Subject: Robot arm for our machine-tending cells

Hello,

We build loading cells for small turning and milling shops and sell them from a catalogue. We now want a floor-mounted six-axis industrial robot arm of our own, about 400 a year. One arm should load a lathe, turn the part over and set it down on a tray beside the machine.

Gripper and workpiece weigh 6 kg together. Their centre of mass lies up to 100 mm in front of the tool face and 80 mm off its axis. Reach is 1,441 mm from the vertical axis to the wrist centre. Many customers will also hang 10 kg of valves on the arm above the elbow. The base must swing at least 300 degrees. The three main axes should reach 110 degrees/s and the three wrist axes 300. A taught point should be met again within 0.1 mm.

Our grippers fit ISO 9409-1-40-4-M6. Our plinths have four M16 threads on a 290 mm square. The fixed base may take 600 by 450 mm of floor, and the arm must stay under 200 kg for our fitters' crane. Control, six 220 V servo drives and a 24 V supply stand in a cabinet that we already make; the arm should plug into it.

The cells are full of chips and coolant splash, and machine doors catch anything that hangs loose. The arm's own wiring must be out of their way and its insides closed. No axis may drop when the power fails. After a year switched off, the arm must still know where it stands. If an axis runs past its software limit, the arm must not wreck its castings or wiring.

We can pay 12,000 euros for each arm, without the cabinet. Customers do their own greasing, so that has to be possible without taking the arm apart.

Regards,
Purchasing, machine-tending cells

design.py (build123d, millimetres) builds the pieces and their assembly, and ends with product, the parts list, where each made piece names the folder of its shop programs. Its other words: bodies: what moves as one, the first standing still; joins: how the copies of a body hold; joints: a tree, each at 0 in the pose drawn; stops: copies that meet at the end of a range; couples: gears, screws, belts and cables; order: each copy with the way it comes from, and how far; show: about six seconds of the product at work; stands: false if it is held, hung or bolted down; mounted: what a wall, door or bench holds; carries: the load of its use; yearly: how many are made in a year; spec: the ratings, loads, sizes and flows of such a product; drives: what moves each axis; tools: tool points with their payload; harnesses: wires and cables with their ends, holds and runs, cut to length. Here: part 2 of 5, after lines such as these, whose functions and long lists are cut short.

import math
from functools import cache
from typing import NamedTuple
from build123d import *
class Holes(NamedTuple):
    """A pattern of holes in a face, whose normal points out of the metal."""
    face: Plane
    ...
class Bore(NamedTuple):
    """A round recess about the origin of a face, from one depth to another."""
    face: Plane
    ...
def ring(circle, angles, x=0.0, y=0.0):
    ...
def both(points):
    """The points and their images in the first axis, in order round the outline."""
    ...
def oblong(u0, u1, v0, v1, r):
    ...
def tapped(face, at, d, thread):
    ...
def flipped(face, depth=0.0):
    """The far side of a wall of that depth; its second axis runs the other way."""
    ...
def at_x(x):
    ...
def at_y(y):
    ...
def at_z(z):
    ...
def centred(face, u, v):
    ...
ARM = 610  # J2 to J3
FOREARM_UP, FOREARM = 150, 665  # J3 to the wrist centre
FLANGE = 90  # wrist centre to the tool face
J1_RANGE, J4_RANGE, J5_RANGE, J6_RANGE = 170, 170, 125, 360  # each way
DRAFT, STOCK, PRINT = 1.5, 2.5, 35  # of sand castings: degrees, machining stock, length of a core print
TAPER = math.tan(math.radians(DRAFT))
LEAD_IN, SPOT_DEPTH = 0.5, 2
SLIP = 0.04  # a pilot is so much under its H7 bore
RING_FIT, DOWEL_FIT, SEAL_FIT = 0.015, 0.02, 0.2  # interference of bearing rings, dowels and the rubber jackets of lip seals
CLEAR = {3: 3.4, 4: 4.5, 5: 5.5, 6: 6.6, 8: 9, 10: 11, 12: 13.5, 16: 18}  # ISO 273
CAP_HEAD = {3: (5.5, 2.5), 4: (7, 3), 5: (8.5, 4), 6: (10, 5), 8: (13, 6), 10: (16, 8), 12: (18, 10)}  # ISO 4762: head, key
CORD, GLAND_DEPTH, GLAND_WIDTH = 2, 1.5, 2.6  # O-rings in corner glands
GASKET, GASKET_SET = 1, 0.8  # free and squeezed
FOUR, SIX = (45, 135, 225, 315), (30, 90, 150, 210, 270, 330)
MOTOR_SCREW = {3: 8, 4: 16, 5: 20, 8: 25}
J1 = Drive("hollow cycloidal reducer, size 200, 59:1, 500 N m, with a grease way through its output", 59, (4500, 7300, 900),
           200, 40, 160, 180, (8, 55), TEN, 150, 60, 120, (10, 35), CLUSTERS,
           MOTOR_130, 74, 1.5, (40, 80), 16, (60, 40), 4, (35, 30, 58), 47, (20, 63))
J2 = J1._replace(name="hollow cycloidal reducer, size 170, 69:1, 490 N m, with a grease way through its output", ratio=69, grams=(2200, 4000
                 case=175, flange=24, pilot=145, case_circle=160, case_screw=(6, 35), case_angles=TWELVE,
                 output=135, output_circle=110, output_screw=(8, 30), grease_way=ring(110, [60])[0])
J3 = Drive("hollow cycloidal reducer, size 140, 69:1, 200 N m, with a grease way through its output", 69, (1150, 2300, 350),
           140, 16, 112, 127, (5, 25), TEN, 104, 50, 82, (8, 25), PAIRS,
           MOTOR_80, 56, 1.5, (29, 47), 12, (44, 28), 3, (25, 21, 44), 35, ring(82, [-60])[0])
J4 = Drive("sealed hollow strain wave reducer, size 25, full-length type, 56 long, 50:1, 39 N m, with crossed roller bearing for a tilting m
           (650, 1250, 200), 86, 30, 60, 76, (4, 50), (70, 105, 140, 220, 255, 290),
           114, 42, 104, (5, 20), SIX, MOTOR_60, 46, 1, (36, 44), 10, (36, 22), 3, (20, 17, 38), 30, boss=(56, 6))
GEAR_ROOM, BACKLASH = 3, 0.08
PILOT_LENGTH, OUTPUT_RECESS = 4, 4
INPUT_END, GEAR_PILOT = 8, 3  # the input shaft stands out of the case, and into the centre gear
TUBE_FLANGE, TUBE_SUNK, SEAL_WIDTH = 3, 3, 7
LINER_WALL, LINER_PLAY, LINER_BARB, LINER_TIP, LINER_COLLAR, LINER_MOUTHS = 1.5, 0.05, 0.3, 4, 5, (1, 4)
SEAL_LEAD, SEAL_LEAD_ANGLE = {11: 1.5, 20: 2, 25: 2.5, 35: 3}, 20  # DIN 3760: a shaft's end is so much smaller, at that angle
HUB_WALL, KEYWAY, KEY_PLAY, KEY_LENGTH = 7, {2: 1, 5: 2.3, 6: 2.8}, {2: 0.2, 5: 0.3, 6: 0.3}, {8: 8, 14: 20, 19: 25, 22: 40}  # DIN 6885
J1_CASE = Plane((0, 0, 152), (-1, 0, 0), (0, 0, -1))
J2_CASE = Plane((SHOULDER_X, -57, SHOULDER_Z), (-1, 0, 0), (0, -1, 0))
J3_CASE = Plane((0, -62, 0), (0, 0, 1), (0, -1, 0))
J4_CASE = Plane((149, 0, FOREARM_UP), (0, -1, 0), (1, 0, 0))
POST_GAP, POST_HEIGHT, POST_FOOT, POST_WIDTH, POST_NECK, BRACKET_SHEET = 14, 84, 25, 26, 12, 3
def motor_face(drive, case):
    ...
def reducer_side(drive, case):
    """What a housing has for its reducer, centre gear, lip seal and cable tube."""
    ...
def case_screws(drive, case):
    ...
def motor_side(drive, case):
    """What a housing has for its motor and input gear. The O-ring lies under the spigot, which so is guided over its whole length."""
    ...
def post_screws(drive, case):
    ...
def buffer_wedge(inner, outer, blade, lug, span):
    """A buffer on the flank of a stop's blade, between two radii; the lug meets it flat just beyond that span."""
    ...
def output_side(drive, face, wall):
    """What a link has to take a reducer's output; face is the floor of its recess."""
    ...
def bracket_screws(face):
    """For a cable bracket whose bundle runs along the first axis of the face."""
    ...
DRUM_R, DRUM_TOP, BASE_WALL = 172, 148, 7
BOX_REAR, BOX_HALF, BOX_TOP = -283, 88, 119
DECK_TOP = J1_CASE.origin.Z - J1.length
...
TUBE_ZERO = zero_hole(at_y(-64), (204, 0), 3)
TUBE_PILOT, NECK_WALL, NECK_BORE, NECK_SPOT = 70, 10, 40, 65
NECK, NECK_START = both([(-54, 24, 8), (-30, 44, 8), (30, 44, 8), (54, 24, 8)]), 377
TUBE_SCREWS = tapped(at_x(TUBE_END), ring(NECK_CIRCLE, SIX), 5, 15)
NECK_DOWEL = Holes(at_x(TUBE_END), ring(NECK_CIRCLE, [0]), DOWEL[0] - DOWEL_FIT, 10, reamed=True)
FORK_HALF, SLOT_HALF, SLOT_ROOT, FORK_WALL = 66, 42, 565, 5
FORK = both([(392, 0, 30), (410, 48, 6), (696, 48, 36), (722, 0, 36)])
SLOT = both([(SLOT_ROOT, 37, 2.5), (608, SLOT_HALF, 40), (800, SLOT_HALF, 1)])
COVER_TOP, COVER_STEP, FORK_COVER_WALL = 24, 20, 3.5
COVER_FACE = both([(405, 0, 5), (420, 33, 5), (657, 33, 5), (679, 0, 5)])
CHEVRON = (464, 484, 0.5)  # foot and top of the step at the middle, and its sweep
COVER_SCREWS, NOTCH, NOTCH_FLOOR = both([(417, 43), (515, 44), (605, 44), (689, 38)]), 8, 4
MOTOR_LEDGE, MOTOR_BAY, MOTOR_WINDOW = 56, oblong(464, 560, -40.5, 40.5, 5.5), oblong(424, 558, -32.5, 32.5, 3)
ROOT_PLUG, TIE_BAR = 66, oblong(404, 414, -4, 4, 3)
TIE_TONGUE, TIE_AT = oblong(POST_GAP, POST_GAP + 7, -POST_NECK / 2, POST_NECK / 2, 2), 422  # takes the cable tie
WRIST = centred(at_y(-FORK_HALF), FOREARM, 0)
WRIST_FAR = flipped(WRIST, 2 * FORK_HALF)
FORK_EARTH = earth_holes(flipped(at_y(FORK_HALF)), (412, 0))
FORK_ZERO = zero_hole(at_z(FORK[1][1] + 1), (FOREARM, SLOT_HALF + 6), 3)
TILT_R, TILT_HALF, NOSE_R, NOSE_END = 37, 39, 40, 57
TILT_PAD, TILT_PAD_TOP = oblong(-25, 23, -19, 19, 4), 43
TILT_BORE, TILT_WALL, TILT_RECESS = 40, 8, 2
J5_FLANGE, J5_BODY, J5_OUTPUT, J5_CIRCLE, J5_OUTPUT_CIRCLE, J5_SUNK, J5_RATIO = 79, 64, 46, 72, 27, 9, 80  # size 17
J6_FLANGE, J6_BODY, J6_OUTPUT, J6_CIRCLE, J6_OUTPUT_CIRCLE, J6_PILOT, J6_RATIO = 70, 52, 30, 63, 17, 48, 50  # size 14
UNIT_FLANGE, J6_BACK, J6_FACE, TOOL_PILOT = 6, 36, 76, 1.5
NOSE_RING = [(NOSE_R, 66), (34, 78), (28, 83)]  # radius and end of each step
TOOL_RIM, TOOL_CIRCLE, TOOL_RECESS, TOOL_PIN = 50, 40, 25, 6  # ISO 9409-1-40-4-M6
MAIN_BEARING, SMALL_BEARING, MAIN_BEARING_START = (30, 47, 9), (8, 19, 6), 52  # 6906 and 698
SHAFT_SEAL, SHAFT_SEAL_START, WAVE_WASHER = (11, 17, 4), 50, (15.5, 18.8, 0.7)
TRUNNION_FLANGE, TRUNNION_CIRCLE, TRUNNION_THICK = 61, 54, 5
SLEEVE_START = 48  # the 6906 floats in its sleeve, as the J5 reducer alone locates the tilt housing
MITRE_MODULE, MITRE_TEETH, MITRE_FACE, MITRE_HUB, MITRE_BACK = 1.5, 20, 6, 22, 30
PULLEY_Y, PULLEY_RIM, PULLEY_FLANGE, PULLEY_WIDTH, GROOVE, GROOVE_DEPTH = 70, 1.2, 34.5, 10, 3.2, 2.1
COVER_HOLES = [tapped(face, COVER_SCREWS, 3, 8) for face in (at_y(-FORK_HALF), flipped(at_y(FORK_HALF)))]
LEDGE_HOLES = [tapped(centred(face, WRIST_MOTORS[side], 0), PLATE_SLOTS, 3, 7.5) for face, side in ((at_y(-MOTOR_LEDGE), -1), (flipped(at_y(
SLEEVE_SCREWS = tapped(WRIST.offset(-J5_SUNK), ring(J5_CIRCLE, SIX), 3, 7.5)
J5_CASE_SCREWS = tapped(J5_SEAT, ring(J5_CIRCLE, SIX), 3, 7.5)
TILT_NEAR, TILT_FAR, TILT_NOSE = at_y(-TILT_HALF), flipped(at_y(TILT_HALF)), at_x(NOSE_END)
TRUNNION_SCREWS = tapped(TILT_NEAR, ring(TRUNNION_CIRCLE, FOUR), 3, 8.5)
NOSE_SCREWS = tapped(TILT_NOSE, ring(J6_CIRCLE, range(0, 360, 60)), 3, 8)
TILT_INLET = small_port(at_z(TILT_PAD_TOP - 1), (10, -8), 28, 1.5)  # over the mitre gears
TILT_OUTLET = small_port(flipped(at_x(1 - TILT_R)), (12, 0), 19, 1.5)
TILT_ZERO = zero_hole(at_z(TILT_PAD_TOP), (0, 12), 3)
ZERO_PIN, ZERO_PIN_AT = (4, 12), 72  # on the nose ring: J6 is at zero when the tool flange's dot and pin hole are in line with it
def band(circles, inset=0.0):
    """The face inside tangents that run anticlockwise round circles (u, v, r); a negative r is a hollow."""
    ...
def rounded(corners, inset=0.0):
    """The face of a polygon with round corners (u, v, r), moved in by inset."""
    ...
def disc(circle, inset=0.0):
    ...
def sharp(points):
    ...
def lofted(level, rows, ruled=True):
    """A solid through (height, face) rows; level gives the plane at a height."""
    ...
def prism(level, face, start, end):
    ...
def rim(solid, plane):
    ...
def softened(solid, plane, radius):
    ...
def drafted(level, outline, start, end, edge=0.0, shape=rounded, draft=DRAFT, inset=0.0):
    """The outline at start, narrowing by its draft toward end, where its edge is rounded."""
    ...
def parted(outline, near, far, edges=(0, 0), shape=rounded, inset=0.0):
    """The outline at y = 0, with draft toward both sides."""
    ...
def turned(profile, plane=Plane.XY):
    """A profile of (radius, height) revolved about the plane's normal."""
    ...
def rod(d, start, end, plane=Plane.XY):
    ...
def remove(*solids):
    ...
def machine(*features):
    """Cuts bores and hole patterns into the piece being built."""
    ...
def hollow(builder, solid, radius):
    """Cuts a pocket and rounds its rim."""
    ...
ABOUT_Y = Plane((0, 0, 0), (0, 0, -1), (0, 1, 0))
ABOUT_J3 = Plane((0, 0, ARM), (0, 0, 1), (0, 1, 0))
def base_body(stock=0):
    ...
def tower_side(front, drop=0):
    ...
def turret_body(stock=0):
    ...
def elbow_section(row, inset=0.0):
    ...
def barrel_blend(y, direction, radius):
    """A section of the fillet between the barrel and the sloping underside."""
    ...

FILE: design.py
def elbow_body(stock=0):
    with BuildPart() as p:
        rows = [(row[0], elbow_section(row)) for row in ELBOW_ROWS]
        if stock:
            rows = [(ELBOW_REAR - stock, rows[0][1]), *rows, (ELBOW_FRONT + stock, rows[-1][1])]
        add(lofted(at_x, rows))
        add(parted(BARREL, -56, BARREL_END + stock, shape=band))
        add(lofted(at_y, [(row[0], barrel_blend(*row)) for row in BARREL_BLEND]))
        add(turned([(r, y - stock * (y == ELBOW_BOSS[0][1])) for r, y in ELBOW_BOSS], ABOUT_Y))
        sector = [(0, 0, 3), *((*q, 3) for q in ring(4 * J3_LUG_R, J3_LUG))]
        root, end = J3_LUG_Y
        add(drafted(at_y, (0, 0, J3_LUG_R + 1), root, end, 3, disc) & drafted(at_y, sector, root, end - 1, inset=-1))
        length, half = LOAD_RIB[0] / 2, LOAD_RIB[1] / 2
        for x in LOAD_RIBS:
            rib = parted(oblong(x - length, x + length, LOAD_TOP - 12, LOAD_TOP + STOCK, 1.5), -half, half)
            add(rib if stock else rib.split(at_z(LOAD_TOP), Keep.BOTTOM))
        add(drafted(ELBOW_PORT.offset, (0, 0, ELBOW_CAP[0] / 2 + 1), -20, stock, shape=disc))
    return p.part


def arm_body(stock=0):
    with BuildPart() as p:
        add(lofted(at_y, [(y, band(ARM_PLAN, abs(y - ARM_PARTING) * TAPER)) for y in (-100, ARM_PARTING, -220)]))
        add(lofted(at_z, [(z, sharp([(-w, y), (w, y), (w + 90, y + 98), (w + 90, -80), (-w - 90, -80), (-w - 90, y + 98)])) for z, y, w in ARM_FACE], False),
            mode=Mode.INTERSECT)
        add(prism(at_x, rounded(ARM_SIDE), -120, 120), mode=Mode.INTERSECT)
        fillet(rim(p.part, at_y(ARM_INNER)), 5)
        remove(turned(SHOULDER_RELIEF, ABOUT_Y), turned(ELBOW_RELIEF, ABOUT_J3))
        add([turned(ARM_COLLAR, ABOUT_Y), drafted(at_y, COLLAR_PAD, ARM_PARTING, COLLAR_PAD_Y, 1.5)])
        length, reach, y = ARM_BOSS
        add([drafted(at_y, oblong(50, reach, z - length / 2, z + length / 2, 4), ARM_PARTING, y + 18, 2) for z in ARM_BOSSES])
        # The two pockets of the outer face
        floor = prism(at_x, rounded([(SHOULDER_FLOOR, -100, 1), *SHOULDER_RAMP, (-240, 180, 1), (-240, -100, 1)]), -100, 100)
        pocket = (drafted(at_y, SHOULDER_POCKET, -220, -140, shape=band, draft=3, inset=-3) & floor).solid()
        hollow(p, pocket.fillet(1.8, [e for e in pocket.edges() if e.bounding_box().min.Y > SHOULDER_FLOOR - 10]), 3)
        inner, outer, top = ELBOW_RAMP
        dish = turned([(0, ELBOW_FLOOR), (inner - 1, ELBOW_FLOOR), (outer, top), (outer, -230), (0, -230)], ABOUT_J3)
        hollow(p, drafted(at_y, ELBOW_POCKET, -220, -150, shape=band, draft=2, inset=-1.5) & dish, 2)
        width, height, ends = ELBOW_RIM
        wall = drafted(at_y, ELBOW_POCKET, ARM_PARTING, -197, shape=band, inset=-width).cut(drafted(at_y, ELBOW_POCKET, -220, -130, shape=band, draft=2, inset=-2))
        add((wall & prism(at_x, rounded(ARM_SIDE, -height), -120, 120)).split(centred(at_z(ends), 0, ARM_PARTING).rotated((-DRAFT, 0, 0))))
        # Bosses that reach in to the reducers, and the pad of the J3 stop
        for drive, face in ((J2, SHOULDER_FACE), (J3, ELBOW_FACE)):
            add(drafted(face.offset, (0, 0, drive.output / 2 + HUB_BOSS), -26, OUTPUT_RECESS, shape=disc))
        add(drafted(J3_STOP_FACE.offset, J3_STOP, -4, stock))
    return p.part


def gear_case_body(stock=0):
    """Built in the elbow's coordinates."""
    with BuildPart() as p:
        add(lofted(at_x, [(ELBOW_FRONT - stock, elbow_section(ELBOW_ROWS[-1], -stock / 10)), *([(ELBOW_FRONT, elbow_section(ELBOW_ROWS[-1]))] if stock else []),
                          (CASE_FRONT_ROW[0], elbow_section(CASE_FRONT_ROW))]))
        add(drafted(at_x, (0, FOREARM_UP, DRUM4_R + 0.5), CASE_FRONT_ROW[0] - 2, DRUM4_END + stock, shape=disc))
        add(drafted(at_x, FINGER_CHEEKS, CASE_FRONT_ROW[0] - 2, FINGER[1][0]))
        for angle, half, end in J4_LUGS:
            lug = drafted(at_x, oblong(DRUM4_R - 8, J4_LUG_R + 2, -half - 1, half + 1, 4), ELBOW_FRONT - stock, end, 1.5)
            add(Pos(0, 0, FOREARM_UP) * Rot(angle, 0, 0) * lug.cut(drafted(at_x, (0, 0, DRUM4_R + 1), DRUM4_END, DRUM4_END + 20, shape=disc, draft=-DRAFT)))
    return p.part


def tube_body(stock=0):
    with BuildPart() as p:
        (r0, x0), *middle, (r1, x1) = TUBE
        add(turned([(0, x0 - stock), (r0 + stock / 17, x0 - stock), *middle, (r1, x1 + stock), (0, x1 + stock)], Plane.YZ))
        fillet(rim(p.part, at_x(TUBE[2][1])) + rim(p.part, at_x(TUBE[3][1])), 30)
        flute = drafted(at_x, FLUTE, FLUTE_FLOOR + SPOT_DEPTH, TUBE[3][1] + 10, draft=-DRAFT)
        remove(*(Rot(a, 0, 0) * flute for a in SIX))
        add(Rot(180, 0, 0) * drafted(at_x, TUBE_TAB, x0 - stock, FINGER[3][0], 1.5))
    return p.part


def fork_body(stock=0):
    with BuildPart() as p:
        add(parted(FORK, -FORK_HALF - stock, FORK_HALF + stock, inset=-FORK_HALF * TAPER))
        add(prism(at_x, rounded(NECK), NECK_START - stock, NECK_START + 40))
        remove(prism(at_z, rounded(SLOT), -60, 60))
    return p.part


def fork_cover_body(wall=0.0, stock=0):
    """On z = 0, x from J3; with a wall, the room inside."""
    with BuildPart() as p:
        edge = [(u - 1.4 * wall * (u > FOREARM), v, r) for u, v, r in FORK]
        add(lofted(at_z, [(-STOCK - 1 if wall else -stock, rounded(edge, wall - 0.1)), (2, rounded(edge, wall * 1.25)),
                          (COVER_TOP - wall, rounded(COVER_FACE, wall * 0.55))]))
        start, end, sweep = CHEVRON
        remove(lofted(at_z, [(z - wall, sharp(both([(380, 60), (x + 60 * sweep, 60), (x, 0)])))
                             for z, x in ((COVER_STEP, start), (2 * COVER_TOP - COVER_STEP, 2 * end - start))]))
    return p.part


def tilt_body(stock=0):
    with BuildPart() as p:
        add(rod(2 * TILT_R, -TILT_HALF - stock, TILT_HALF + stock, ABOUT_Y))
        add(turned([(0, 0), (33, 0), (35, 40), (NOSE_R, 46), (NOSE_R, NOSE_END + stock), (0, NOSE_END + stock)], Plane.YZ))
        add([drafted(at_z, TILT_PAD, 0, side * TILT_PAD_TOP, 2, inset=-1) for side in (1, -1)])
        Box(4 * NOSE_END, 2 * (TILT_HALF + stock), 4 * TILT_R, mode=Mode.INTERSECT)
    return p.part


# ---------------------------------------------------------------- castings: the cored rooms and the machining, all inside
def bosses(holes, r, length, stock=0):
    return [rod(2 * r, -length, stock, centred(holes.face, *p)) for p in holes.at]


POST_PAD = oblong(-POST_GAP - POST_FOOT - 1, -21.5, -POST_WIDTH / 2 - 1, POST_WIDTH / 2 + 1, 3)


def motor_pad(drive):
    half = drive.motor.frame / 2 + 1
    return oblong(drive.offset - half, drive.offset + half, -half, half, 10)


def gear_case(drive, case, wall, stock):
    """The metal round a drive's gears, with the pads for its motor and cable post."""
    back = flipped(case, drive.seat)
    pad = max(MOTOR_SCREW[drive.motor.screw] - drive.motor.flange + 9, drive.seat - drive.cavity[1] - wall + 1)
    return [rod(drive.cavity[0] + 2 * wall, 0, -drive.cavity[1] - wall, case), rod(drive.seal + 2 * wall, 0, 2 - drive.seat, case),
            rod(drive.pocket[0] + 2 * wall, -drive.seat, -4, motor_face(drive, case)),
            prism(back.offset, rounded(motor_pad(drive)), -pad, stock), prism(back.offset, rounded(POST_PAD), drive.cavity[1] - drive.seat, stock)]


def cored_cavity(drive, case):
    return rod(drive.cavity[0] - 2 * STOCK, STOCK - drive.cavity[1], 10, case)


def base_room(stock=0):
    with BuildPart() as p:
        inside, under, hole = DRUM_R - BASE_WALL, DECK_TOP - DECK_WALL - SPOT_DEPTH, J1.tube[2] / 2 + 1 - STOCK
        add(turned([(0, -PRINT), (BOTTOM_OPENING / 2, -PRINT), (BOTTOM_OPENING / 2, BOTTOM_LEDGE), (inside - 1, BOTTOM_LEDGE + 6),
                    (inside - 2, DECK_WEB[0] - 5), (inside - 7, DECK_WEB[0]),
                    (DECK_BOSS_R, DECK_WEB[0]), (DECK_BOSS_R - 8, under), (hole, under), (hole, DECK_TOP + OUTPUT_RECESS), (DECK_BOSS_R, DECK_TOP + OUTPUT_RECESS),
                    (DECK_BOSS_R + 7, DECK_WEB[1]), (inside - 8, DECK_WEB[1]), (inside - 3, DECK_WEB[1] + 5),
                    (inside - 5, DRUM_TOP + PRINT), (0, DRUM_TOP + PRINT)]))
        half = BOX_HALF - BASE_WALL
        box = prism(at_x, rounded(oblong(-half, half, 9, BOX_TOP - BASE_WALL, 8)), BOX_REAR + 13, -120)
        pads = [*bosses(BATTERY_SCREWS, 7, 14), *bosses(HOLDER_SCREWS, 6, 12), *bosses(J1_STOP_SCREWS, 13, 33),
                prism(at_y, rounded(STOP_BEAM), -BOX_HALF, BOX_HALF)]
        add(box.cut(rod(2 * DRUM_R - 4, 0, BOX_TOP), *pads))
        add(prism(BASE_REAR.offset, rounded(BOX_OPENING), -20, PRINT))
        add(prism(at_x, rounded(oblong(-68, 68, BOTTOM_LEDGE + 1, DECK_WEB[0] - 7, 12)), -190, -120))
        remove(prism(BASE_BRACKET.offset, rounded(BRACKET_BOSS), -22, stock))
        remove(*bosses(J1_DRAIN, DRAIN_RIB / 2, DRAIN_FACE - DRAIN_Y + 10))
    return p.part


DECK_SPOTS = [Bore(centred(flipped(BASE_TOP, DECK_WALL), *q), 19, -SPOT_DEPTH, 0) for q in ring(J1.output_circle, J1.output_angles)]
BASE_FROM_BELOW = [Bore(BASE_FLOOR, BOTTOM_RECESS, 0, BOTTOM_DEPTH), BOTTOM_SCREWS, FLOOR_HOLES, FLOOR_DOWELS, bracket_screws(BASE_BRACKET), BASE_EARTH]
BASE_FROM_ABOVE = [*output_side(J1, BASE_TOP, DECK_WALL + SPOT_DEPTH), *FLOOR_SPOTS, BATTERY_SCREWS, HOLDER_SCREWS, J1_STOP_SCREWS]


def make_base():
    with BuildPart() as p:
        add(base_body())
        remove(base_room())
        remove(prism(at_z, rounded(BATTERY_OPENING), BOX_TOP - BASE_WALL - 1, BOX_TOP))
        remove(prism(J1_STOP_FACE.offset, rounded(STOP_GROOVE), 0, BOX_TOP - STOP_FLOOR))
        machine(*BASE_FROM_BELOW, *DECK_SPOTS, *BASE_FROM_ABOVE, PLATE_SCREWS, *PAD_HOLES, DRAIN_MOUTH, BASE_ZERO)
        machine(J1_DRAIN)
    return p.part


def turret_underside():
    with BuildPart() as p:
        inner, outer, top = J1.case / 2 + 7, BAND_R - TURRET_WALL, BAND_TOP - 11
        add(turned([(inner, 140), (outer, 140), (outer, top - 4), (outer - 4, top), (inner, top), (inner - 4, top - 4),
                    (inner - 4, top - 24), (inner, top - 30)]).split(at_x(TOWER_FRONT - 19), Keep.BOTTOM))
        remove(*(Rot(0, 0, a) * prism(at_z, sharp([(90, -3.5), (200, -3.5), (200, 3.5), (90, 3.5)]), 160, 200) for a in (60, 120, 180, 240, 300)))
        remove(prism(at_z, rounded(BAND_END, -TURRET_WALL), RING_TOP - 8, BAND_TOP))
        remove(rod(J1.pocket[0] + 2 * TURRET_WALL, -J1.pocket[1] - TURRET_WALL, 0, motor_face(J1, J1_CASE)))
    return p.part


def turret_room(stock=0):
    with BuildPart() as p:
        w = TURRET_WALL
        tower = lofted(at_y, [(y, rounded(tower_side(TOWER_FRONT - back, drop), w))
                              for y, back, drop in ((TOWER_NEAR, FRONT_HAUNCH, ROOF_HAUNCH), (TOWER_NEAR + 19, 3, 0), (TOWER_FAR - w, 3, 0))])
        add(tower.split(at_z(BAND_TOP - 4)).split(at_z(TOWER_ROOM_TOP), Keep.BOTTOM))
        add(drafted(at_y, SHROUD, SHROUD_NEAR + w + 1, SHROUD_END + PRINT, inset=w - 0.5))
        add(prism(at_x, rounded(TOWER_DOOR), DOOR_X - 1, 5))
        add(prism(at_y, rounded(CHEEK_HOLLOWS[1]), CHEEK_Y + w + 1, TOWER_NEAR + 1))
        add(prism(at_y, rounded(oblong(-22, 52, 202, 320, 5)), CHEEK_Y - 1, PORT_BOX_Y + 8).split(PORT_SLOPE.offset(-PORT_LENGTH - 2), Keep.BOTTOM))
        add(prism(at_y, rounded(oblong(-2, 48, 208, 260, 8)), CHEEK_Y - 8, TOWER_NEAR + 5))
        # Metal that stays inside: both gear cases, the two cable pillars and the screw bosses
        remove(rod(2 * SHOULDER_R, 90, -21, J2_CASE), rod(J1.cavity[0] + 2 * w, 0, -J1.cavity[1] - w - 1, J1_CASE))
        remove(rod(J1.seal + 2 * w, 0, 2 - J1.seat, J1_CASE))
        remove(prism(at_z, rounded(PILLAR), BAND_TOP, PILLAR_TIE + 9), prism(at_y, rounded(SPUR), SHROUD_NEAR, SPUR_END))
        remove(prism(at_z, rounded(PILLAR_HEAD), PILLAR_TIE - 8, PILLAR_TIE + 8))
        for solid in gear_case(J2, J2_CASE, w, stock):
            remove(solid)
        remove(*bosses(SHROUD_SCREWS, 7.5, 17, stock), *bosses(TURRET_EARTH, 8, 30, stock))
        remove(*bosses(GREASE_WAY, 10, 58), bosses(TOP_PLUGS, 11, 30)[1])
    return p.part


def cheek_room():
    """The back of the cheek and of the side box."""
    w = TURRET_WALL
    return prism(at_y, rounded(CHEEK_HOLLOWS[0]), CHEEK_Y + w + 1, TOWER_NEAR + 2).fuse(prism(at_y, rounded(SIDE_HOLLOW), SIDE_BOX_Y + w, TOWER_NEAR))


def shoulder_room():
    return rod(2 * (SHOULDER_R - TURRET_WALL - 1), STOCK, J2_CASE.origin.Y - SHOULDER_END + PRINT, J2_CASE).fuse(cored_cavity(J2, J2_CASE))


def port_hole(face):
    return Holes(face, [(0, 0)], PORT_THREAD, PORT_LENGTH + 3, PORT_LENGTH + 3)


TURRET_PORT = PORT_SLOPE.offset(-1)
TURRET_FROM_BELOW = [*reducer_side(J1, J1_CASE), case_screws(J1, J1_CASE)]
TURRET_FROM_ABOVE = [*motor_side(J1, J1_CASE), HOOD_SCREWS, EYE_HOLE, TOP_PLUGS]
TURRET_FROM_ARM = [Bore(J2_CASE, J2.case + 3, -STOCK, 0), *reducer_side(J2, J2_CASE), case_screws(J2, J2_CASE)]
TURRET_FROM_MOTOR = [*motor_side(J2, J2_CASE), post_screws(J2, J2_CASE), SHROUD_SCREWS]
TURRET_AT_PORT = [Bore(PORT_SLOPE, TURRET_CAP[0] + 10, -0.5, 1), port_hole(TURRET_PORT)]


def make_turret():
    with BuildPart() as p:
        add(turret_body())
        remove(turret_underside(), cored_cavity(J1, J1_CASE), shoulder_room(), cheek_room())
        remove(turret_room())
        machine(*TURRET_FROM_BELOW, *TURRET_FROM_ABOVE, *TURRET_FROM_ARM, *TURRET_FROM_MOTOR, *TURRET_AT_PORT, J1_GREASE, TURRET_EARTH, *TURRET_ZEROS)
        machine(GREASE_WAY, *PAD_SCREWS)
    return p.part


# Drive, seat of its output, wall, cap, the cap's outer face and the cable bracket of each hub
HUBS = [(J2, SHOULDER_FACE, SHOULDER_WALL, SHOULDER_CAP, at_y(SHOULDER_FLOOR), SHOULDER_BRACKET),
        (J3, ELBOW_FACE, ELBOW_WALL, ELBOW_HUB_CAP, centred(at_y(ELBOW_FLOOR), 0, ARM), ELBOW_BRACKET)]


def hub_rib(drive):
    u, v = drive.grease_way
    return band([(u, v, HUB_RIB / 2), (u, 1.6 * v, HUB_RIB / 2)])


def hub_floor(drive, cap):
    """The milled floor under the screws of a hub, which goes round the rib."""
    (u, v), r, rib, corner = drive.grease_way, cap / 2 - CAP_LEDGE - 1, HUB_RIB / 2 + 1, 11
    side = math.copysign(1, v)
    before, after = ((q, side * math.sqrt((r - corner + 0.1) ** 2 - q ** 2)) for q in (u + side * (rib + corner), u - side * (rib + corner)))
    return band([(0, 0, r), (*before, corner), (u, v, -rib), (*after, corner)])

def arm_room():
    with BuildPart() as p:
        add(lofted(at_z, [(z, rounded([(w, y0, 5), (-w, y0, 5), (-w, y1 + c, 4), (c - w, y1, 4), (w - c, y1, 4), (w, y1 + c, 4)])) for z, w, y0, y1, c in ARM_ROOM]))
        for drive, face, wall, cap, outer, _ in HUBS:
            add(rod(cap - 2 * CAP_LEDGE, -wall - STOCK, outer.origin.Y - face.origin.Y - 1, face))
            add(rod(drive.tube[2] + 2 - 2 * STOCK, -wall - 5, OUTPUT_RECESS + 1, face))
            remove(prism(face.offset, hub_rib(drive), -wall, -HUB_DRAIN_DEPTH[drive] - HUB_RIB / 2))
        remove(*bosses(J3_STOP_SCREWS, 9, 22), *bosses(J3_STOP_DOWEL, 8, 15))
    return p.part


ARM_FROM_INSIDE = [*(f for drive, face, wall, *_ in HUBS for f in output_side(drive, face, wall)), J3_STOP_SCREWS]
CAP_BORES = [Bore(outer, cap, 0, CAP_RIM) for *_, cap, outer, _ in HUBS]
HUB_BRACKET_SCREWS = [bracket_screws(bracket) for *_, bracket in HUBS]
CAP_THREADS = [tapped(outer.offset(-CAP_RIM), CAP_SCREWS[cap], 3, 7.5) for *_, cap, outer, _ in HUBS]


def make_lower_arm():
    with BuildPart() as p:
        add(arm_body())
        remove(arm_room())
        remove(*(prism(face.offset, hub_floor(drive, cap), -wall, -wall - STOCK) for drive, face, wall, cap, *_ in HUBS))
        machine(*ARM_FROM_INSIDE, *HUB_MOUTHS, *CAP_BORES, *HUB_BRACKET_SCREWS, *CAP_THREADS, ARM_EARTH, J3_STOP_DOWEL, CLAMP_HOLES, *ARM_ZEROS)
        machine(J2_DRAIN, J3_DRAIN)
    return p.part


def elbow_room(stock=0):
    with BuildPart() as p:
        w = ELBOW_WALL_CAST
        inside = lofted(at_x, [(row[0], elbow_section(row, w + 1)) for row in ELBOW_ROWS])
        add(inside.split(at_x(ELBOW_REAR + 8)).split(at_x(ELBOW_FRONT - 20), Keep.BOTTOM))
        add(prism(at_x, elbow_section(ELBOW_ROWS[0], w + 4), ELBOW_REAR - PRINT, ELBOW_REAR + 10))
        add(prism(at_x, rounded(ELBOW_FRONT_OPENING), ELBOW_FRONT - 30, ELBOW_FRONT + PRINT))
        add(drafted(at_y, BARREL, -40, BARREL_END + PRINT, shape=band, inset=w - 1))
        remove(rod(J3.case + 22, 70, -21, J3_CASE))
        for solid in gear_case(J3, J3_CASE, w, stock):
            remove(solid)
        remove(*bosses(BARREL_SCREWS, 6.5, 16, stock), rod(23, -14, 6, J3_GREASE.face), *bosses(REAR_SCREWS, 7.5, 18, stock),
               *bosses(ELBOW_EARTH, 8.5, 14, stock), *bosses(LOAD_HOLES, 7, 18), rod(PORT_THREAD + 22, -PORT_LENGTH - 1, 0, ELBOW_PORT))
    return p.part


def elbow_hub_room():
    return rod(J3.case + 8, STOCK, J3_CASE.origin.Y - ELBOW_BOSS[0][1] + PRINT, J3_CASE).fuse(cored_cavity(J3, J3_CASE))


ELBOW_FROM_ARM = [Bore(J3_CASE, J3.case + 4, -STOCK, 0), *reducer_side(J3, J3_CASE), case_screws(J3, J3_CASE), port_hole(ELBOW_PORT)]
ELBOW_FROM_MOTOR = [*motor_side(J3, J3_CASE), post_screws(J3, J3_CASE), BARREL_SCREWS]


def make_elbow_housing():
    with BuildPart() as p:
        add(elbow_body())
        remove(elbow_hub_room())
        remove(elbow_room())
        machine(*ELBOW_FROM_ARM, *ELBOW_FROM_MOTOR, FRONT_SCREWS, FRONT_DOWELS, REAR_SCREWS, ELBOW_EARTH, LOAD_HOLES, ELBOW_ZERO, J3_GREASE)
    return p.part


def seats(screws, height, above=30, sink=None):
    """Clearance holes over a pattern of tapped ones, with seats for the heads at that height."""
    return Holes(screws.face.offset(height), screws.at, CLEAR[screws.d], height + 1, sink=(sink or CAP_HEAD[screws.d][0] + 1.5, above))


CASE_SEATS = seats(FRONT_SCREWS, 28, 8)
CASE_FROM_FRONT = [Bore(J4_CASE, J4.output + 3, J4_CASE.origin.X - DRUM4_END, 0), *reducer_side(J4, J4_CASE), CASE_SEATS]
CASE_FROM_BACK = [*motor_side(J4, J4_CASE), post_screws(J4, J4_CASE),
                  Holes(flipped(J4_CASE, J4.seat - 6), ring(J4.case_circle, J4.case_angles), CLEAR[4], J4.seat - 5, sink=(8, 6)),
                  Holes(flipped(FRONT_DOWELS.face), [(u, -v) for u, v in FRONT_DOWELS.at], DOWEL[0] + 0.03, 9, reamed=True)]


def make_gear_case():
    with BuildPart() as p:
        add(gear_case_body())
        remove(prism(FINGER_FACE.offset, rounded(FINGER_SLOT), 0, FINGER_THICK + 1))
        machine(*CASE_FROM_FRONT, *CASE_FROM_BACK, J4_INLET, J4_OUTLET, CASE_ZERO, FINGER_SCREWS)
    return p.part


TUBE_FACE = flipped(at_x(TUBE_SEAT))
FLUTE_SPOTS = [Bore(centred(at_x(FLUTE_FLOOR), *q), FLUTE_SPOT, -3, 0) for q in ring(J4.output_circle, SIX)]
TUBE_FROM_ROOT = [Bore(TUBE_FACE, J4.output + 3, TUBE[0][1] - TUBE_SEAT, -OUTPUT_RECESS), *output_side(J4, TUBE_FACE, FLUTE_FLOOR - TUBE_SEAT)]
TUBE_FROM_ROOT[2] = TUBE_FROM_ROOT[2]._replace(floor=25)


def tube_room():
    return turned([(0, TUBE_ROOM[0][1]), *TUBE_ROOM, (0, TUBE_ROOM[-1][1])], Plane.YZ)


def make_forearm_tube():
    with BuildPart() as p:
        add(tube_body())
        remove(tube_room())
        r = (TUBE_PILOT - SLIP) / 2
        remove(turned([(r, NECK_START - 0.5), (50, NECK_START - 0.5), (50, TUBE_END), (r - LEAD_IN, TUBE_END), (r, TUBE_END - LEAD_IN)], Plane.YZ))
        machine(*TUBE_FROM_ROOT, *FLUTE_SPOTS, TUBE_SCREWS, NECK_DOWEL, TUBE_ZERO)
    return p.part


def fork_room():
    with BuildPart() as p:
        top = FORK[1][1] - FORK_WALL
        add(prism(at_x, rounded(oblong(11 - MOTOR_LEDGE, MOTOR_LEDGE - 11, -top, top, 8)), 414, SLOT_ROOT - FORK_WALL - 1))
        add(prism(at_y, rounded(MOTOR_WINDOW), -FORK_HALF - 4, FORK_HALF + 4))
        add(rod(NECK_SPOT + 3, TUBE_END + NECK_WALL + STOCK, 420, Plane.YZ))
        add(rod(NECK_BORE - 2 * STOCK, NECK_START - 10, 400, Plane.YZ))
        add(rod(ROOT_PLUG, SLOT_ROOT - 12, SLOT_ROOT + 2, Plane.YZ))
        remove(prism(at_y, rounded(TIE_BAR), POST_GAP + 1, 40))
        remove(prism(at_x, rounded(TIE_TONGUE), TIE_BAR[0][0] + 4, TIE_AT + 10))
    return p.part


NECK_FACE = flipped(at_x(NECK_START))
NECK_SEAT = Bore(at_x(TUBE_END + NECK_WALL), NECK_SPOT, -STOCK, 0)
FORK_FROM_NECK = [Bore(NECK_FACE, TUBE_PILOT, 0, TUBE_END - NECK_START, True), Bore(NECK_FACE, NECK_BORE, TUBE_END - NECK_START, 19),
                  Holes(flipped(at_x(TUBE_END)), TUBE_SCREWS.at, CLEAR[5], NECK_WALL + STOCK + 1),
                  Holes(flipped(at_x(TUBE_END)), NECK_DOWEL.at, DOWEL[0] + 0.03, NECK_WALL + STOCK + 1, reamed=True)]
FORK_FROM_NEAR, FORK_FROM_FAR = (
    [Bore(side, J5_FLANGE + 1, 0, J5_SUNK), Bore(side, J5_BODY, J5_SUNK, FORK_HALF - SLOT_HALF + 1, True), *holes]
    for side, *holes in zip((WRIST, WRIST_FAR), (SLEEVE_SCREWS, J5_CASE_SCREWS), COVER_HOLES, LEDGE_HOLES))


def make_fork_housing():
    with BuildPart() as p:
        add(fork_body())
        remove(fork_room())
        remove(*(prism(at_y, rounded(MOTOR_BAY), side * MOTOR_LEDGE, side * (FORK_HALF + 1)) for side in (1, -1)))
        machine(*FORK_FROM_NECK, NECK_SEAT, *FORK_FROM_NEAR, *FORK_FROM_FAR, FORK_EARTH, FORK_ZERO)
    return p.part


def tilt_room():
    d = TILT_BORE - 2 * STOCK
    return rod(d, -TILT_HALF - PRINT, TILT_HALF - TILT_RECESS - TILT_WALL - STOCK, ABOUT_Y).fuse(rod(d - 4, 0, NOSE_END + PRINT, Plane.YZ))


J5_OUTPUT_HOLES = Holes(TILT_FAR.offset(-TILT_RECESS), ring(J5_OUTPUT_CIRCLE, SIX), CLEAR[5], TILT_WALL + 1)
TILT_FROM_NEAR = [Bore(TILT_NEAR, TILT_BORE + 2 * GLAND_WIDTH, 0, GLAND_DEPTH), Bore(TILT_NEAR, TILT_BORE, GLAND_DEPTH, 10, True),
                  Bore(TILT_NEAR, TILT_BORE - 1, 10, 2 * TILT_HALF - TILT_RECESS - TILT_WALL), TRUNNION_SCREWS]
TILT_FROM_FAR = [Bore(TILT_FAR, J5_OUTPUT, 0, TILT_RECESS, True), J5_OUTPUT_HOLES]
TILT_FROM_NOSE = [Bore(TILT_NOSE, J6_PILOT + 2 * GLAND_WIDTH, 0, GLAND_DEPTH), Bore(TILT_NOSE, J6_PILOT, GLAND_DEPTH, NOSE_END - J6_BACK + 1, True),
                  Bore(TILT_NOSE, TILT_BORE - 4, NOSE_END - J6_BACK + 1, NOSE_END - 4), NOSE_SCREWS]


def make_tilt_housing():
    with BuildPart() as p:
        add(tilt_body())
        machine(*TILT_FROM_NEAR, *TILT_FROM_FAR, *TILT_FROM_NOSE, TILT_INLET, TILT_OUTLET, TILT_ZERO)
    return p.part


# ---------------------------------------------------------------- cast covers
def dome(level, rows, start, wall=0.0):
    """A cover's crown through (height, outline) rows from start; with a wall, the room inside."""
    heights = [-STOCK - 0.5 if wall else 1, *(h - wall / 3 for h, _ in rows[1:-1]), rows[-1][0] - wall]
    solid = lofted(level, [(start + h, rounded(outline, wall * (0.6 if h == heights[-1] else 0.9 if h < 0 else 1))) for h, (_, outline) in zip(heights, rows)])
    return softened(solid, level(start + heights[-1]), 2 if wall else 3)


def hood_shell(stock=0):
    """The outside and the room inside; the hood is open toward the tower."""
    flange = drafted(at_z, [(u + 20 * (u > -100), v, r) for u, v, r in DECK], HOOD_Z - stock, HOOD_Z + COVER_FLANGE, inset=-0.3)
    mouth = flipped(at_x(DOOR_X - FOAM_SET))
    return dome(at_z, HOOD, HOOD_Z).fuse(flange).split(mouth), dome(at_z, HOOD, HOOD_Z, COVER_WALL).split(mouth)


def j2_cover_shell(stock=0):
    y = SHROUD_END + GASKET_SET
    flange = drafted(at_y, SHROUD, y - stock, y + COVER_FLANGE, 3, inset=(y - stock) * TAPER)
    return flange.fuse(dome(at_y, J2_DOME, y)), dome(at_y, J2_DOME, y, COVER_WALL)


def j3_cover_shell(stock=0):
    y = BARREL_END + GASKET_SET
    flange = drafted(at_y, BARREL, y - stock, y + BARREL_CAP, 3, band, inset=(y - stock) * TAPER)
    return flange.fuse(dome(at_y, J3_DOME, y)), dome(at_y, J3_DOME, y, COVER_WALL)


def rear_cover_shell(stock=0):
    x, end, row = ELBOW_REAR - GASKET_SET, REAR_COVER_ROW[0], ELBOW_ROWS[0]
    outside = lofted(at_x, [(x + stock, elbow_section(row, -stock / 15)), (x - 3, elbow_section(row, 0.2)), (end, elbow_section(REAR_COVER_ROW))])
    room = lofted(at_x, [(x + stock + 1, elbow_section(row, COVER_WALL + 1)), (x - 3, elbow_section(row, COVER_WALL + 1.5)),
                         (end + COVER_WALL, elbow_section(REAR_COVER_ROW, COVER_WALL))])
    return softened(outside, at_x(end), 4), room.cut(*(drafted(REAR_FACE.offset, (*q, 15), 45, -STOCK - 2, shape=disc) for q in REAR_SCREWS.at))


def fork_cover_shell(stock=0):
    pillars = [drafted(at_z, (*q, NOTCH / 2 + 3.6), COVER_TOP, -STOCK - 2, shape=disc) for q in COVER_SCREWS]
    return fork_cover_body(0, stock), fork_cover_body(FORK_COVER_WALL).cut(*pillars)


BATTERY_RIM = centred(at_z(BOX_TOP + GASKET_SET), BATTERY_X, 0)


def battery_cover_shell(stock=0):
    pillars = [drafted(at_z, [(u, v, 7.5), (u, v * 1.2, 7.5)], BOX_TOP + BATTERY_HEIGHT, BOX_TOP - STOCK - 2, shape=band) for u, v in BATTERY_SCREWS.at]
    room = drafted(BATTERY_RIM.offset, BATTERY_COVER, -stock - 1, BATTERY_HEIGHT - COVER_WALL, 1.5, inset=COVER_WALL)
    return drafted(BATTERY_RIM.offset, BATTERY_COVER, -stock, BATTERY_HEIGHT, 3), room.cut(*pillars)


HOOD_SEATS = seats(HOOD_SCREWS, GASKET_SET + COVER_FLANGE)._replace(sink=())
J2_COVER_SEATS = seats(SHROUD_SCREWS, COVER_FLANGE - 0.5, 2)
J3_COVER_SEATS = seats(BARREL_SCREWS, 5, 25, 10)
J3_NOTCHES = [[(u, v, NOTCH / 2), (1.2 * u, 1.2 * v, NOTCH / 2)] for u, v in BARREL_SCREWS.at]  # open the seats to the rim
REAR_COVER_SEATS = seats(REAR_SCREWS, 7, 34, 20)
FORK_COVER_SEATS = Holes(at_z(NOTCH_FLOOR), COVER_SCREWS, CLEAR[3], NOTCH_FLOOR + 1)
FORK_NOTCHES = [[(u, v, NOTCH / 2), (u, v * 1.25, NOTCH / 2)] for u, v in COVER_SCREWS]
BATTERY_SEATS = seats(BATTERY_SCREWS, 34, 32, 8)


def cover(outside, room, holes, notches=()):
    with BuildPart() as p:
        add(outside)
        remove(room, *notches)
        machine(holes)
    return p.part


def make_j1_hood():
    return cover(*hood_shell(), HOOD_SEATS)


def make_j2_cover():
    return cover(*j2_cover_shell(), J2_COVER_SEATS)


def make_j3_cover():
    return cover(*j3_cover_shell(), J3_COVER_SEATS, [prism(J3_COVER_SEATS.face.offset, band(notch), 0, J3_COVER_SEATS.sink[1]) for notch in J3_NOTCHES])


def make_rear_cover():
    return cover(*rear_cover_shell(), REAR_COVER_SEATS)


def make_fork_cover():
    return cover(*fork_cover_shell(), FORK_COVER_SEATS, [prism(at_z, band(notch), NOTCH_FLOOR, COVER_TOP) for notch in FORK_NOTCHES])


def make_battery_cover():
    return cover(*battery_cover_shell(), BATTERY_SEATS)

# ---------------------------------------------------------------- gears and cable tubes, in their drive's coordinates
def spur_outline(module, teeth):
    """Involute teeth of 20 degrees; one points along +x."""
    pitch, angle = module * teeth / 2, math.radians(20)
    base, root, tip = pitch * math.cos(angle), pitch - 1.25 * module, pitch + module
    radii = [max(base, root) + (tip - max(base, root)) * k / 2 for k in range(3)]
    half = [(math.pi * module / 2 - BACKLASH) / (2 * pitch) + math.tan(angle) - angle - math.tan(a) + a for a in (math.acos(base / r) for r in radii)]
    edges = []
    for k in range(teeth):
        def spot(r, a):
            return Vector(math.cos(a + math.tau * k / teeth), math.sin(a + math.tau * k / teeth)) * r
        rising, falling = [spot(r, -h) for r, h in zip(radii, half)], [spot(r, h) for r, h in zip(radii, half)]
        edges += [Edge.make_three_point_arc(*rising), Edge.make_line(rising[2], falling[2]), Edge.make_three_point_arc(*falling),
                  Edge.make_line(spot(root, half[0]), spot(root, math.tau / teeth - half[0]))]
        if base > root:
            edges += [Edge.make_line(spot(root, -half[0]), rising[0]), Edge.make_line(falling[0], spot(root, half[0]))]
    return Face(Wire(edges))


def turn(profile):
    revolve(Plane.XZ * sharp(profile), Axis.Z)


def gear_screws(drive):
    return Holes(flipped(at_z(-drive.mesh - drive.width)), ring(sum(drive.shaft) / 2, SIX), CLEAR[drive.small_screw], drive.mesh + drive.width - INPUT_END + 1)


def gear_screw_length(drive):
    return 5 * math.ceil((drive.mesh + drive.width - INPUT_END + 5) / 5)


def centre_gear_profile(drive):
    seat, bore, tip = drive.shaft[0] / 2, drive.shaft[1] / 2, drive.module * (drive.teeth[1] / 2 + 1)
    top, back = GEAR_PILOT - INPUT_END, -drive.mesh - drive.width
    return [(bore, back), (tip, back), (tip, -drive.mesh), (seat + 2.5, -drive.mesh), (seat + 2.5, top),
            (seat + LEAD_IN, top), (seat, top - LEAD_IN), (seat, -INPUT_END), (bore, -INPUT_END)]


def centre_gear(drive):
    with BuildPart() as p:
        turn([(drive.shaft[1] / 2, -drive.mesh), *centre_gear_profile(drive)[3:]])
        extrude(at_z(-drive.mesh) * spur_outline(drive.module, drive.teeth[1]).cut(disc((0, 0, drive.shaft[1] / 2))), drive.width, dir=(0, 0, -1))
        machine(gear_screws(drive))
    return p.part


def input_gear_profile(drive):
    """Along the motor's shaft, from its flange."""
    m = drive.motor
    bore, tip, start, end = m.shaft / 2, drive.module * (drive.teeth[0] / 2 + 1), m.spigot_length + 1, m.shaft_length + 0.5
    hub, teeth = bore + HUB_WALL, end - drive.width - 1.5
    return [(bore + LEAD_IN, start), (hub, start), (hub, teeth), (tip, teeth), (tip, end), (bore, end), (bore, start + LEAD_IN)]


def keyway(m, start, end):
    """Cuts the keyway for that motor's size of shaft into the hub being built."""
    with BuildSketch(at_z(start)) as slot:
        Rectangle(m.shaft / 2 + KEYWAY[m.key], m.key, align=(Align.MIN, Align.CENTER))
    extrude(slot.sketch, end - start, mode=Mode.SUBTRACT)


def input_gear(drive):
    m, profile = drive.motor, input_gear_profile(drive)
    (hub, teeth), (_, end) = profile[2], profile[4]
    with BuildPart() as p:
        turn([(min(r, hub), z) for r, z in profile[:3] + profile[4:]])
        extrude(at_z(teeth) * spur_outline(drive.module, drive.teeth[0]).cut(disc((0, 0, m.shaft / 2))), end - teeth, dir=(0, 0, 1))
        keyway(m, 0, end)
    return p.part


def tube_screws(drive):
    return tapped(at_z(drive.end), ring(drive.tube[2] - CAP_HEAD[drive.small_screw][0] - 2, FOUR), drive.small_screw, 6.5)


def seal_lead(d, start):
    """The cone that opens a seal's lip."""
    step = SEAL_LEAD[d] / 2
    return [(d / 2 - step, start), (d / 2, start + round(step / math.tan(math.radians(SEAL_LEAD_ANGLE)), 1))]


def cable_tube_profile(drive):
    """The mouth in the flange has a lead-in for the liner's barb."""
    outside, bore, flange = (d / 2 for d in drive.tube)
    start, top = TUBE_SUNK - drive.seat, drive.end + TUBE_FLANGE
    return [(bore, start), *seal_lead(drive.tube[0], start), (outside, drive.end), (flange, drive.end), (flange, top), (bore + LEAD_IN, top), (bore, top - 1.5)]


def tube_holes(drive):
    return seats(tube_screws(drive), TUBE_FLANGE)._replace(sink=())


def cable_tube(drive):
    with BuildPart() as p:
        turn(cable_tube_profile(drive))
        machine(tube_holes(drive))
    return p.part


def liner_profile(drive):
    """It snaps in behind the tube's end, and stands out at both mouths, so that the wires touch no steel."""
    r, start, top = drive.tube[1] / 2, TUBE_SUNK - drive.seat - 0.3, drive.end + TUBE_FLANGE
    bore, outside, collar = r - LINER_WALL, r - LINER_PLAY, drive.tube[2] / 2 - CAP_HEAD[drive.small_screw][0] - 1.5
    return [(bore, start - LINER_TIP), (r - 0.2, start - LINER_TIP), (r + LINER_BARB, start - 1), (r + LINER_BARB, start), (outside, start),
            (outside, top), (collar, top), (collar, top + LINER_COLLAR), (bore, top + LINER_COLLAR)]


def liner(drive):
    with BuildPart() as p:
        turn(liner_profile(drive))
        for end, radius in zip((0, -1), LINER_MOUTHS):
            fillet(p.faces().sort_by(Axis.Z)[end].inner_wires()[0].edges(), radius)
    return p.part


def make_main_centre_gear():
    return centre_gear(J1)


def make_j3_centre_gear():
    return centre_gear(J3)


def make_j4_centre_gear():
    return centre_gear(J4)


def make_main_input_gear():
    return input_gear(J1)


def make_j3_input_gear():
    return input_gear(J3)


def make_j4_input_gear():
    return input_gear(J4)


def make_main_cable_tube():
    return cable_tube(J1)


def make_j3_cable_tube():
    return cable_tube(J3)


def make_j4_cable_tube():
    return cable_tube(J4)


def make_main_liner():
    return liner(J1)


def make_j3_liner():
    return liner(J3)


def make_j4_liner():
    return liner(J4)


# ---------------------------------------------------------------- caps
def hub_cap_profile(d, thick):
    """The outer face is z = 0; the rim is screwed to its ledge, and has a corner gland whose cone opens the greased O-ring."""
    r, inner, gland = (d - CAP_PLAY) / 2, d / 2 - CAP_LEDGE - 1.5, d / 2 - GLAND_DEPTH
    nose = gland - CAP_LEAD * math.tan(math.radians(SEAL_LEAD_ANGLE))
    return [(0, -thick), (inner - LEAD_IN, -thick), (inner, -CAP_RIM), (nose, -CAP_RIM), (gland, CAP_LEAD - CAP_RIM),
            (gland, GLAND_WIDTH - CAP_RIM), (r, GLAND_WIDTH - CAP_RIM), (r, 0), (0, 0)]


SHOULDER_CAP_PROFILE, ELBOW_CAP_PROFILE = hub_cap_profile(SHOULDER_CAP, RECESS_DEPTH + RECESS_FLOOR), hub_cap_profile(ELBOW_HUB_CAP, CAP_RIM + 1)
RECESS_ANGLES = (25, 145, 265)
CAP_SEATS = {d: Holes(at_z(-3), at, CLEAR[3], CAP_RIM - 2, sink=(6, 3)) for d, at in CAP_SCREWS.items()}


def make_shoulder_cap():
    with BuildPart() as p:
        turn(SHOULDER_CAP_PROFILE)
        extrude([Rot(0, 0, a) * rounded(RECESS) for a in RECESS_ANGLES], RECESS_DEPTH, dir=(0, 0, -1), mode=Mode.SUBTRACT)
        machine(CAP_SEATS[SHOULDER_CAP])
    return p.part


def make_elbow_cap():
    with BuildPart() as p:
        turn(ELBOW_CAP_PROFILE)
        machine(CAP_SEATS[ELBOW_HUB_CAP])
    return p.part


PORT_RELIEF = (29.6, 3)
PORT_STUB = [(0, -PORT_LENGTH), (PORT_THREAD / 2 - 1.2, -PORT_LENGTH), (PORT_THREAD / 2, 1.2 - PORT_LENGTH),
             (PORT_THREAD / 2, -PORT_RELIEF[1]), (PORT_RELIEF[0] / 2, -PORT_RELIEF[1]), (PORT_RELIEF[0] / 2, 0)]
TURRET_CAP_PROFILE = [*PORT_STUB, (29.5, 0), (29.5, TURRET_CAP[2] - 14), (TURRET_CAP[0] / 2, TURRET_CAP[2] + 4),
                      (TURRET_CAP[1] / 2 + 1, TURRET_CAP[3] - 2), (TURRET_CAP[1] / 2 - 1, TURRET_CAP[3]), (0, TURRET_CAP[3])]
ELBOW_PORT_PROFILE = [*PORT_STUB, (ELBOW_CAP[0] / 2, 0), (ELBOW_CAP[0] / 2, ELBOW_CAP[2] - 2),
                      (ELBOW_CAP[0] / 2 - 2, ELBOW_CAP[2]), (ELBOW_CAP[1] / 2 + 1, ELBOW_CAP[2]),
                      (ELBOW_CAP[1] / 2, ELBOW_CAP[3] - 1.5), (ELBOW_CAP[1] / 2 - 1.5, ELBOW_CAP[3]), (0, ELBOW_CAP[3])]


def cap_hexagon():
    return rounded([(*q, 2) for q in ring((TURRET_CAP[0] + 0.4) / math.cos(math.pi / 6), range(0, 360, 60))])


def make_turret_port_cap():
    with BuildPart() as p:
        turn(TURRET_CAP_PROFILE)
        extrude(at_z(-PORT_LENGTH) * cap_hexagon(), PORT_LENGTH + TURRET_CAP[3], mode=Mode.INTERSECT)
    return p.part


def make_elbow_port_cap():
    with BuildPart() as p:
        turn(ELBOW_PORT_PROFILE)
    return p.part


# ---------------------------------------------------------------- hard stops; the rubber is of 90 Shore A, and what took a blow is renewed
# The blade of J1's block bears the drive's peak torque. A run at full speed, 280 J, bends it by 28 degrees at 19 kN, which the turret's lug bears.
STOP_BLADE, STOP_HEIGHT, STOP_ROOT = 12, 69, 4
STOP_SEATS = Holes(at_z(STOP_FOOT[2]), STOP_HOLES, CLEAR[12], STOP_FOOT[2] + 1)
BUFFER, BUFFER_WIDTH = buffer_wedge(-J1_STOP_X - STOP_FOOT[0] / 2, J1_LUG[1][0], STOP_BLADE, 2 * J1_LUG[2][1], J1_RANGE), 20
J4_BUFFER, J4_BUFFER_WIDTH = buffer_wedge(FINGER_FACE.origin.Y, FINGER_FACE.origin.Y + FINGER_THICK, 2 * FINGER[3][1], 2 * TUBE_TAB[2][1], J4_RANGE), 16
FINGER_SEATS = Holes(at_z(FINGER_THICK), FINGER_SCREWS.at, CLEAR[4], FINGER_THICK + 1)
PAD_HEADS = Holes(at_z(STOP_PAD_FLOOR), PAD_SCREWS[0].at, CLEAR[6], STOP_PAD_FLOOR + 1, sink=(13, STOP_PAD[2][1] - STOP_PAD_FLOOR))
ARM_STOP_SEATS = Holes(at_z(J3_STOP_SEAT), J3_STOP_SCREWS.at, CLEAR[8], J3_STOP_SEAT + 1, sink=(14.5, J3_STOP_HEIGHT - J3_STOP_SEAT))
ARM_STOP_DOWEL = Holes(at_z(J3_STOP_HEIGHT), J3_STOP_DOWEL.at, STOP_DOWEL[0] + 0.03, J3_STOP_HEIGHT + 1, reamed=True)


def make_stop_block():
    with BuildPart() as p:
        Box(*STOP_FOOT, align=(Align.CENTER, Align.CENTER, Align.MIN))
        Box(STOP_FOOT[0], STOP_BLADE, STOP_HEIGHT, align=(Align.CENTER, Align.CENTER, Align.MIN))
        fillet(p.edges().filter_by(Axis.X).sort_by_distance((0, 0, STOP_FOOT[2]))[:2], STOP_ROOT)
        machine(STOP_SEATS)
    return p.part

def make_arm_stop_block():
    with BuildPart() as p:
        extrude(rounded(J3_STOP), J3_STOP_HEIGHT)
        machine(ARM_STOP_SEATS, ARM_STOP_DOWEL)
    return p.part


def make_stop_finger():
    with BuildPart() as p:
        extrude(rounded(FINGER), FINGER_THICK)
        machine(FINGER_SEATS)
    return p.part


def make_buffer():
    with BuildPart() as p:
        extrude(sharp(BUFFER), BUFFER_WIDTH / 2, both=True)
    return p.part


def make_j4_buffer():
    with BuildPart() as p:
        extrude(sharp(J4_BUFFER), J4_BUFFER_WIDTH / 2, both=True)
    return p.part


def make_elbow_buffer():
    with BuildPart() as p:
        Box(*ELBOW_BUFFER, align=(Align.CENTER, Align.CENTER, Align.MIN))
    return p.part


def make_stop_pad():
    with BuildPart() as p:
        extrude(Plane.YZ * sharp(STOP_PAD), STOP_PAD_WIDTH / 2, both=True)
        machine(PAD_HEADS)
    return p.part


# ---------------------------------------------------------------- wrist: turned pieces stand along z, which counts from the wrist centre
NOSE_CLAMP = NOSE_END + UNIT_FLANGE
NOSE_PROFILE = [(J6_FLANGE / 2 + LEAD_IN, NOSE_END + 0.5), (NOSE_R, NOSE_END + 0.5),
                *(q for (r, z), (inner, _) in zip(NOSE_RING, [*NOSE_RING[1:], (TOOL_RIM / 2 + 0.4, 0)]) for q in ((r, z - 0.8), (r - 0.8, z), (inner, z))),
                (TOOL_RIM / 2 + 0.4, J6_FACE - 2), (J6_BODY / 2 + 0.4, J6_FACE - 2), (J6_BODY / 2 + 0.4, NOSE_CLAMP),
                (J6_FLANGE / 2, NOSE_CLAMP), (J6_FLANGE / 2, NOSE_END + 1)]
NOSE_SEATS = Holes(at_z(NOSE_RING[0][1]), NOSE_SCREWS.at, CLEAR[3], 4, sink=(6.5, 13))
NOSE_ZERO = Holes(flipped(at_y(NOSE_RING[1][0])), [(0, -ZERO_PIN_AT)], ZERO_PIN[0] - DOWEL_FIT, 5.5, reamed=True)


def make_nose_ring():
    with BuildPart() as p:
        turn(NOSE_PROFILE)
        machine(NOSE_SEATS, NOSE_ZERO)
    return p.part


TOOL_PROFILE = [(0, J6_FACE), (J6_OUTPUT / 2, J6_FACE), (J6_OUTPUT / 2, J6_FACE - 1), (J6_OUTPUT / 2 + LEAD_IN, J6_FACE - TOOL_PILOT),
                (TOOL_RIM / 2, J6_FACE - TOOL_PILOT), (TOOL_RIM / 2, FLANGE - LEAD_IN),
                (TOOL_RIM / 2 - LEAD_IN, FLANGE), (TOOL_RECESS / 2 + LEAD_IN, FLANGE),
                (TOOL_RECESS / 2, FLANGE - LEAD_IN), (TOOL_RECESS / 2, FLANGE - 6), (0, FLANGE - 6)]
TOOL_SCREWS = tapped(at_z(J6_FACE), ring(J6_OUTPUT_CIRCLE, SIX), 4, 8)
TOOL_SEATS = seats(TOOL_SCREWS, 3.8, 4.5, 7.5)
TOOL_HOLES = [tapped(at_z(FLANGE), ring(TOOL_CIRCLE, FOUR), 6, 9),
              Holes(at_z(FLANGE), ring(TOOL_CIRCLE, [90]), TOOL_PIN, 8, reamed=True), TOOL_SEATS]  # ISO 9409-1-40-4-M6
TOOL_ZERO = Holes(flipped(at_y(TOOL_RIM / 2)), [(0, 3.5 - FLANGE)], 2, 0.5)


def make_tool_flange():
    with BuildPart() as p:
        turn(TOOL_PROFILE)
        machine(*TOOL_HOLES, TOOL_ZERO)
    return p.part


SHIM = (8.1, 11, 1)  # picked in steps of 0.05 to set the backlash of the mitre gears
TRUNNION_START = MITRE_BACK + SHIM[2]
SHAFT_BEARINGS = (TRUNNION_START, FORK_HALF - SMALL_BEARING[2])


def trunnion_profile():
    """Both 698 seats are H7; a wave washer behind the outer bearing draws the inner one against its shoulder."""
    pilot, neck, seat, flange = (TILT_BORE - SLIP) / 2, (MAIN_BEARING[0] + RING_FIT) / 2, SMALL_BEARING[1] / 2, TRUNNION_FLANGE / 2
    start, end, back, seal = TRUNNION_START, FORK_HALF, TILT_HALF + TRUNNION_THICK, SHAFT_SEAL[1] / 2
    inner, outer = start + SMALL_BEARING[2], SHAFT_BEARINGS[1] - WAVE_WASHER[2]
    return [(seat + LEAD_IN, start), (pilot - LEAD_IN, start), (pilot, start + LEAD_IN), (pilot, TILT_HALF),
            (flange, TILT_HALF), (flange, back), (neck + 2, back), (neck + 2, MAIN_BEARING_START),
            (neck, MAIN_BEARING_START), (neck, end - LEAD_IN), (neck - LEAD_IN, end), (seat + LEAD_IN, end),
            (seat, end - LEAD_IN), (seat, outer), (seal + 0.2, outer), (seal, outer - 0.6), (seal, SHAFT_SEAL_START), (seal - 1, SHAFT_SEAL_START),
            (seal - 1, inner), (seat, inner), (seat, start + LEAD_IN)]


TRUNNION_HOLES = Holes(flipped(at_z(TILT_HALF)), TRUNNION_SCREWS.at, CLEAR[3], TRUNNION_THICK + 1)


def make_trunnion():
    with BuildPart() as p:
        turn(trunnion_profile())
        machine(TRUNNION_HOLES)
    return p.part


J5_BACK = FORK_HALF - J5_SUNK
SLEEVE_END = J5_BACK + UNIT_FLANGE
SLEEVE_HOLES = Holes(at_z(SLEEVE_END), SLEEVE_SCREWS.at, CLEAR[3], UNIT_FLANGE + 1)
JACK_HOLES = Holes(at_z(SLEEVE_END), ring(J5_CIRCLE, (0, 180)), 3, UNIT_FLANGE, UNIT_FLANGE)  # two screws here push the sleeve out


def sleeve_profile():
    bore, pilot, flange = MAIN_BEARING[1] / 2, (J5_BODY - SLIP) / 2, J5_FLANGE / 2
    return [(bore + LEAD_IN, SLEEVE_START), (pilot - LEAD_IN, SLEEVE_START), (pilot, SLEEVE_START + LEAD_IN), (pilot, J5_BACK), (flange, J5_BACK),
            (flange, SLEEVE_END), (bore, SLEEVE_END), (bore, SLEEVE_START + LEAD_IN)]


def make_bearing_sleeve():
    with BuildPart() as p:
        turn(sleeve_profile())
        machine(SLEEVE_HOLES, JACK_HOLES)
    return p.part


# Every pulley and mitre gear sits on a key, and an end screw draws it against its shoulder; the shafts end just inside the hubs.
SHAFT_START, SHAFT_END, PULLEY_END = 12, PULLEY_Y + PULLEY_WIDTH - 0.2, PULLEY_Y + PULLEY_WIDTH
MITRE_KEY, PULLEY_KEY = 21, PULLEY_Y  # where the keys begin
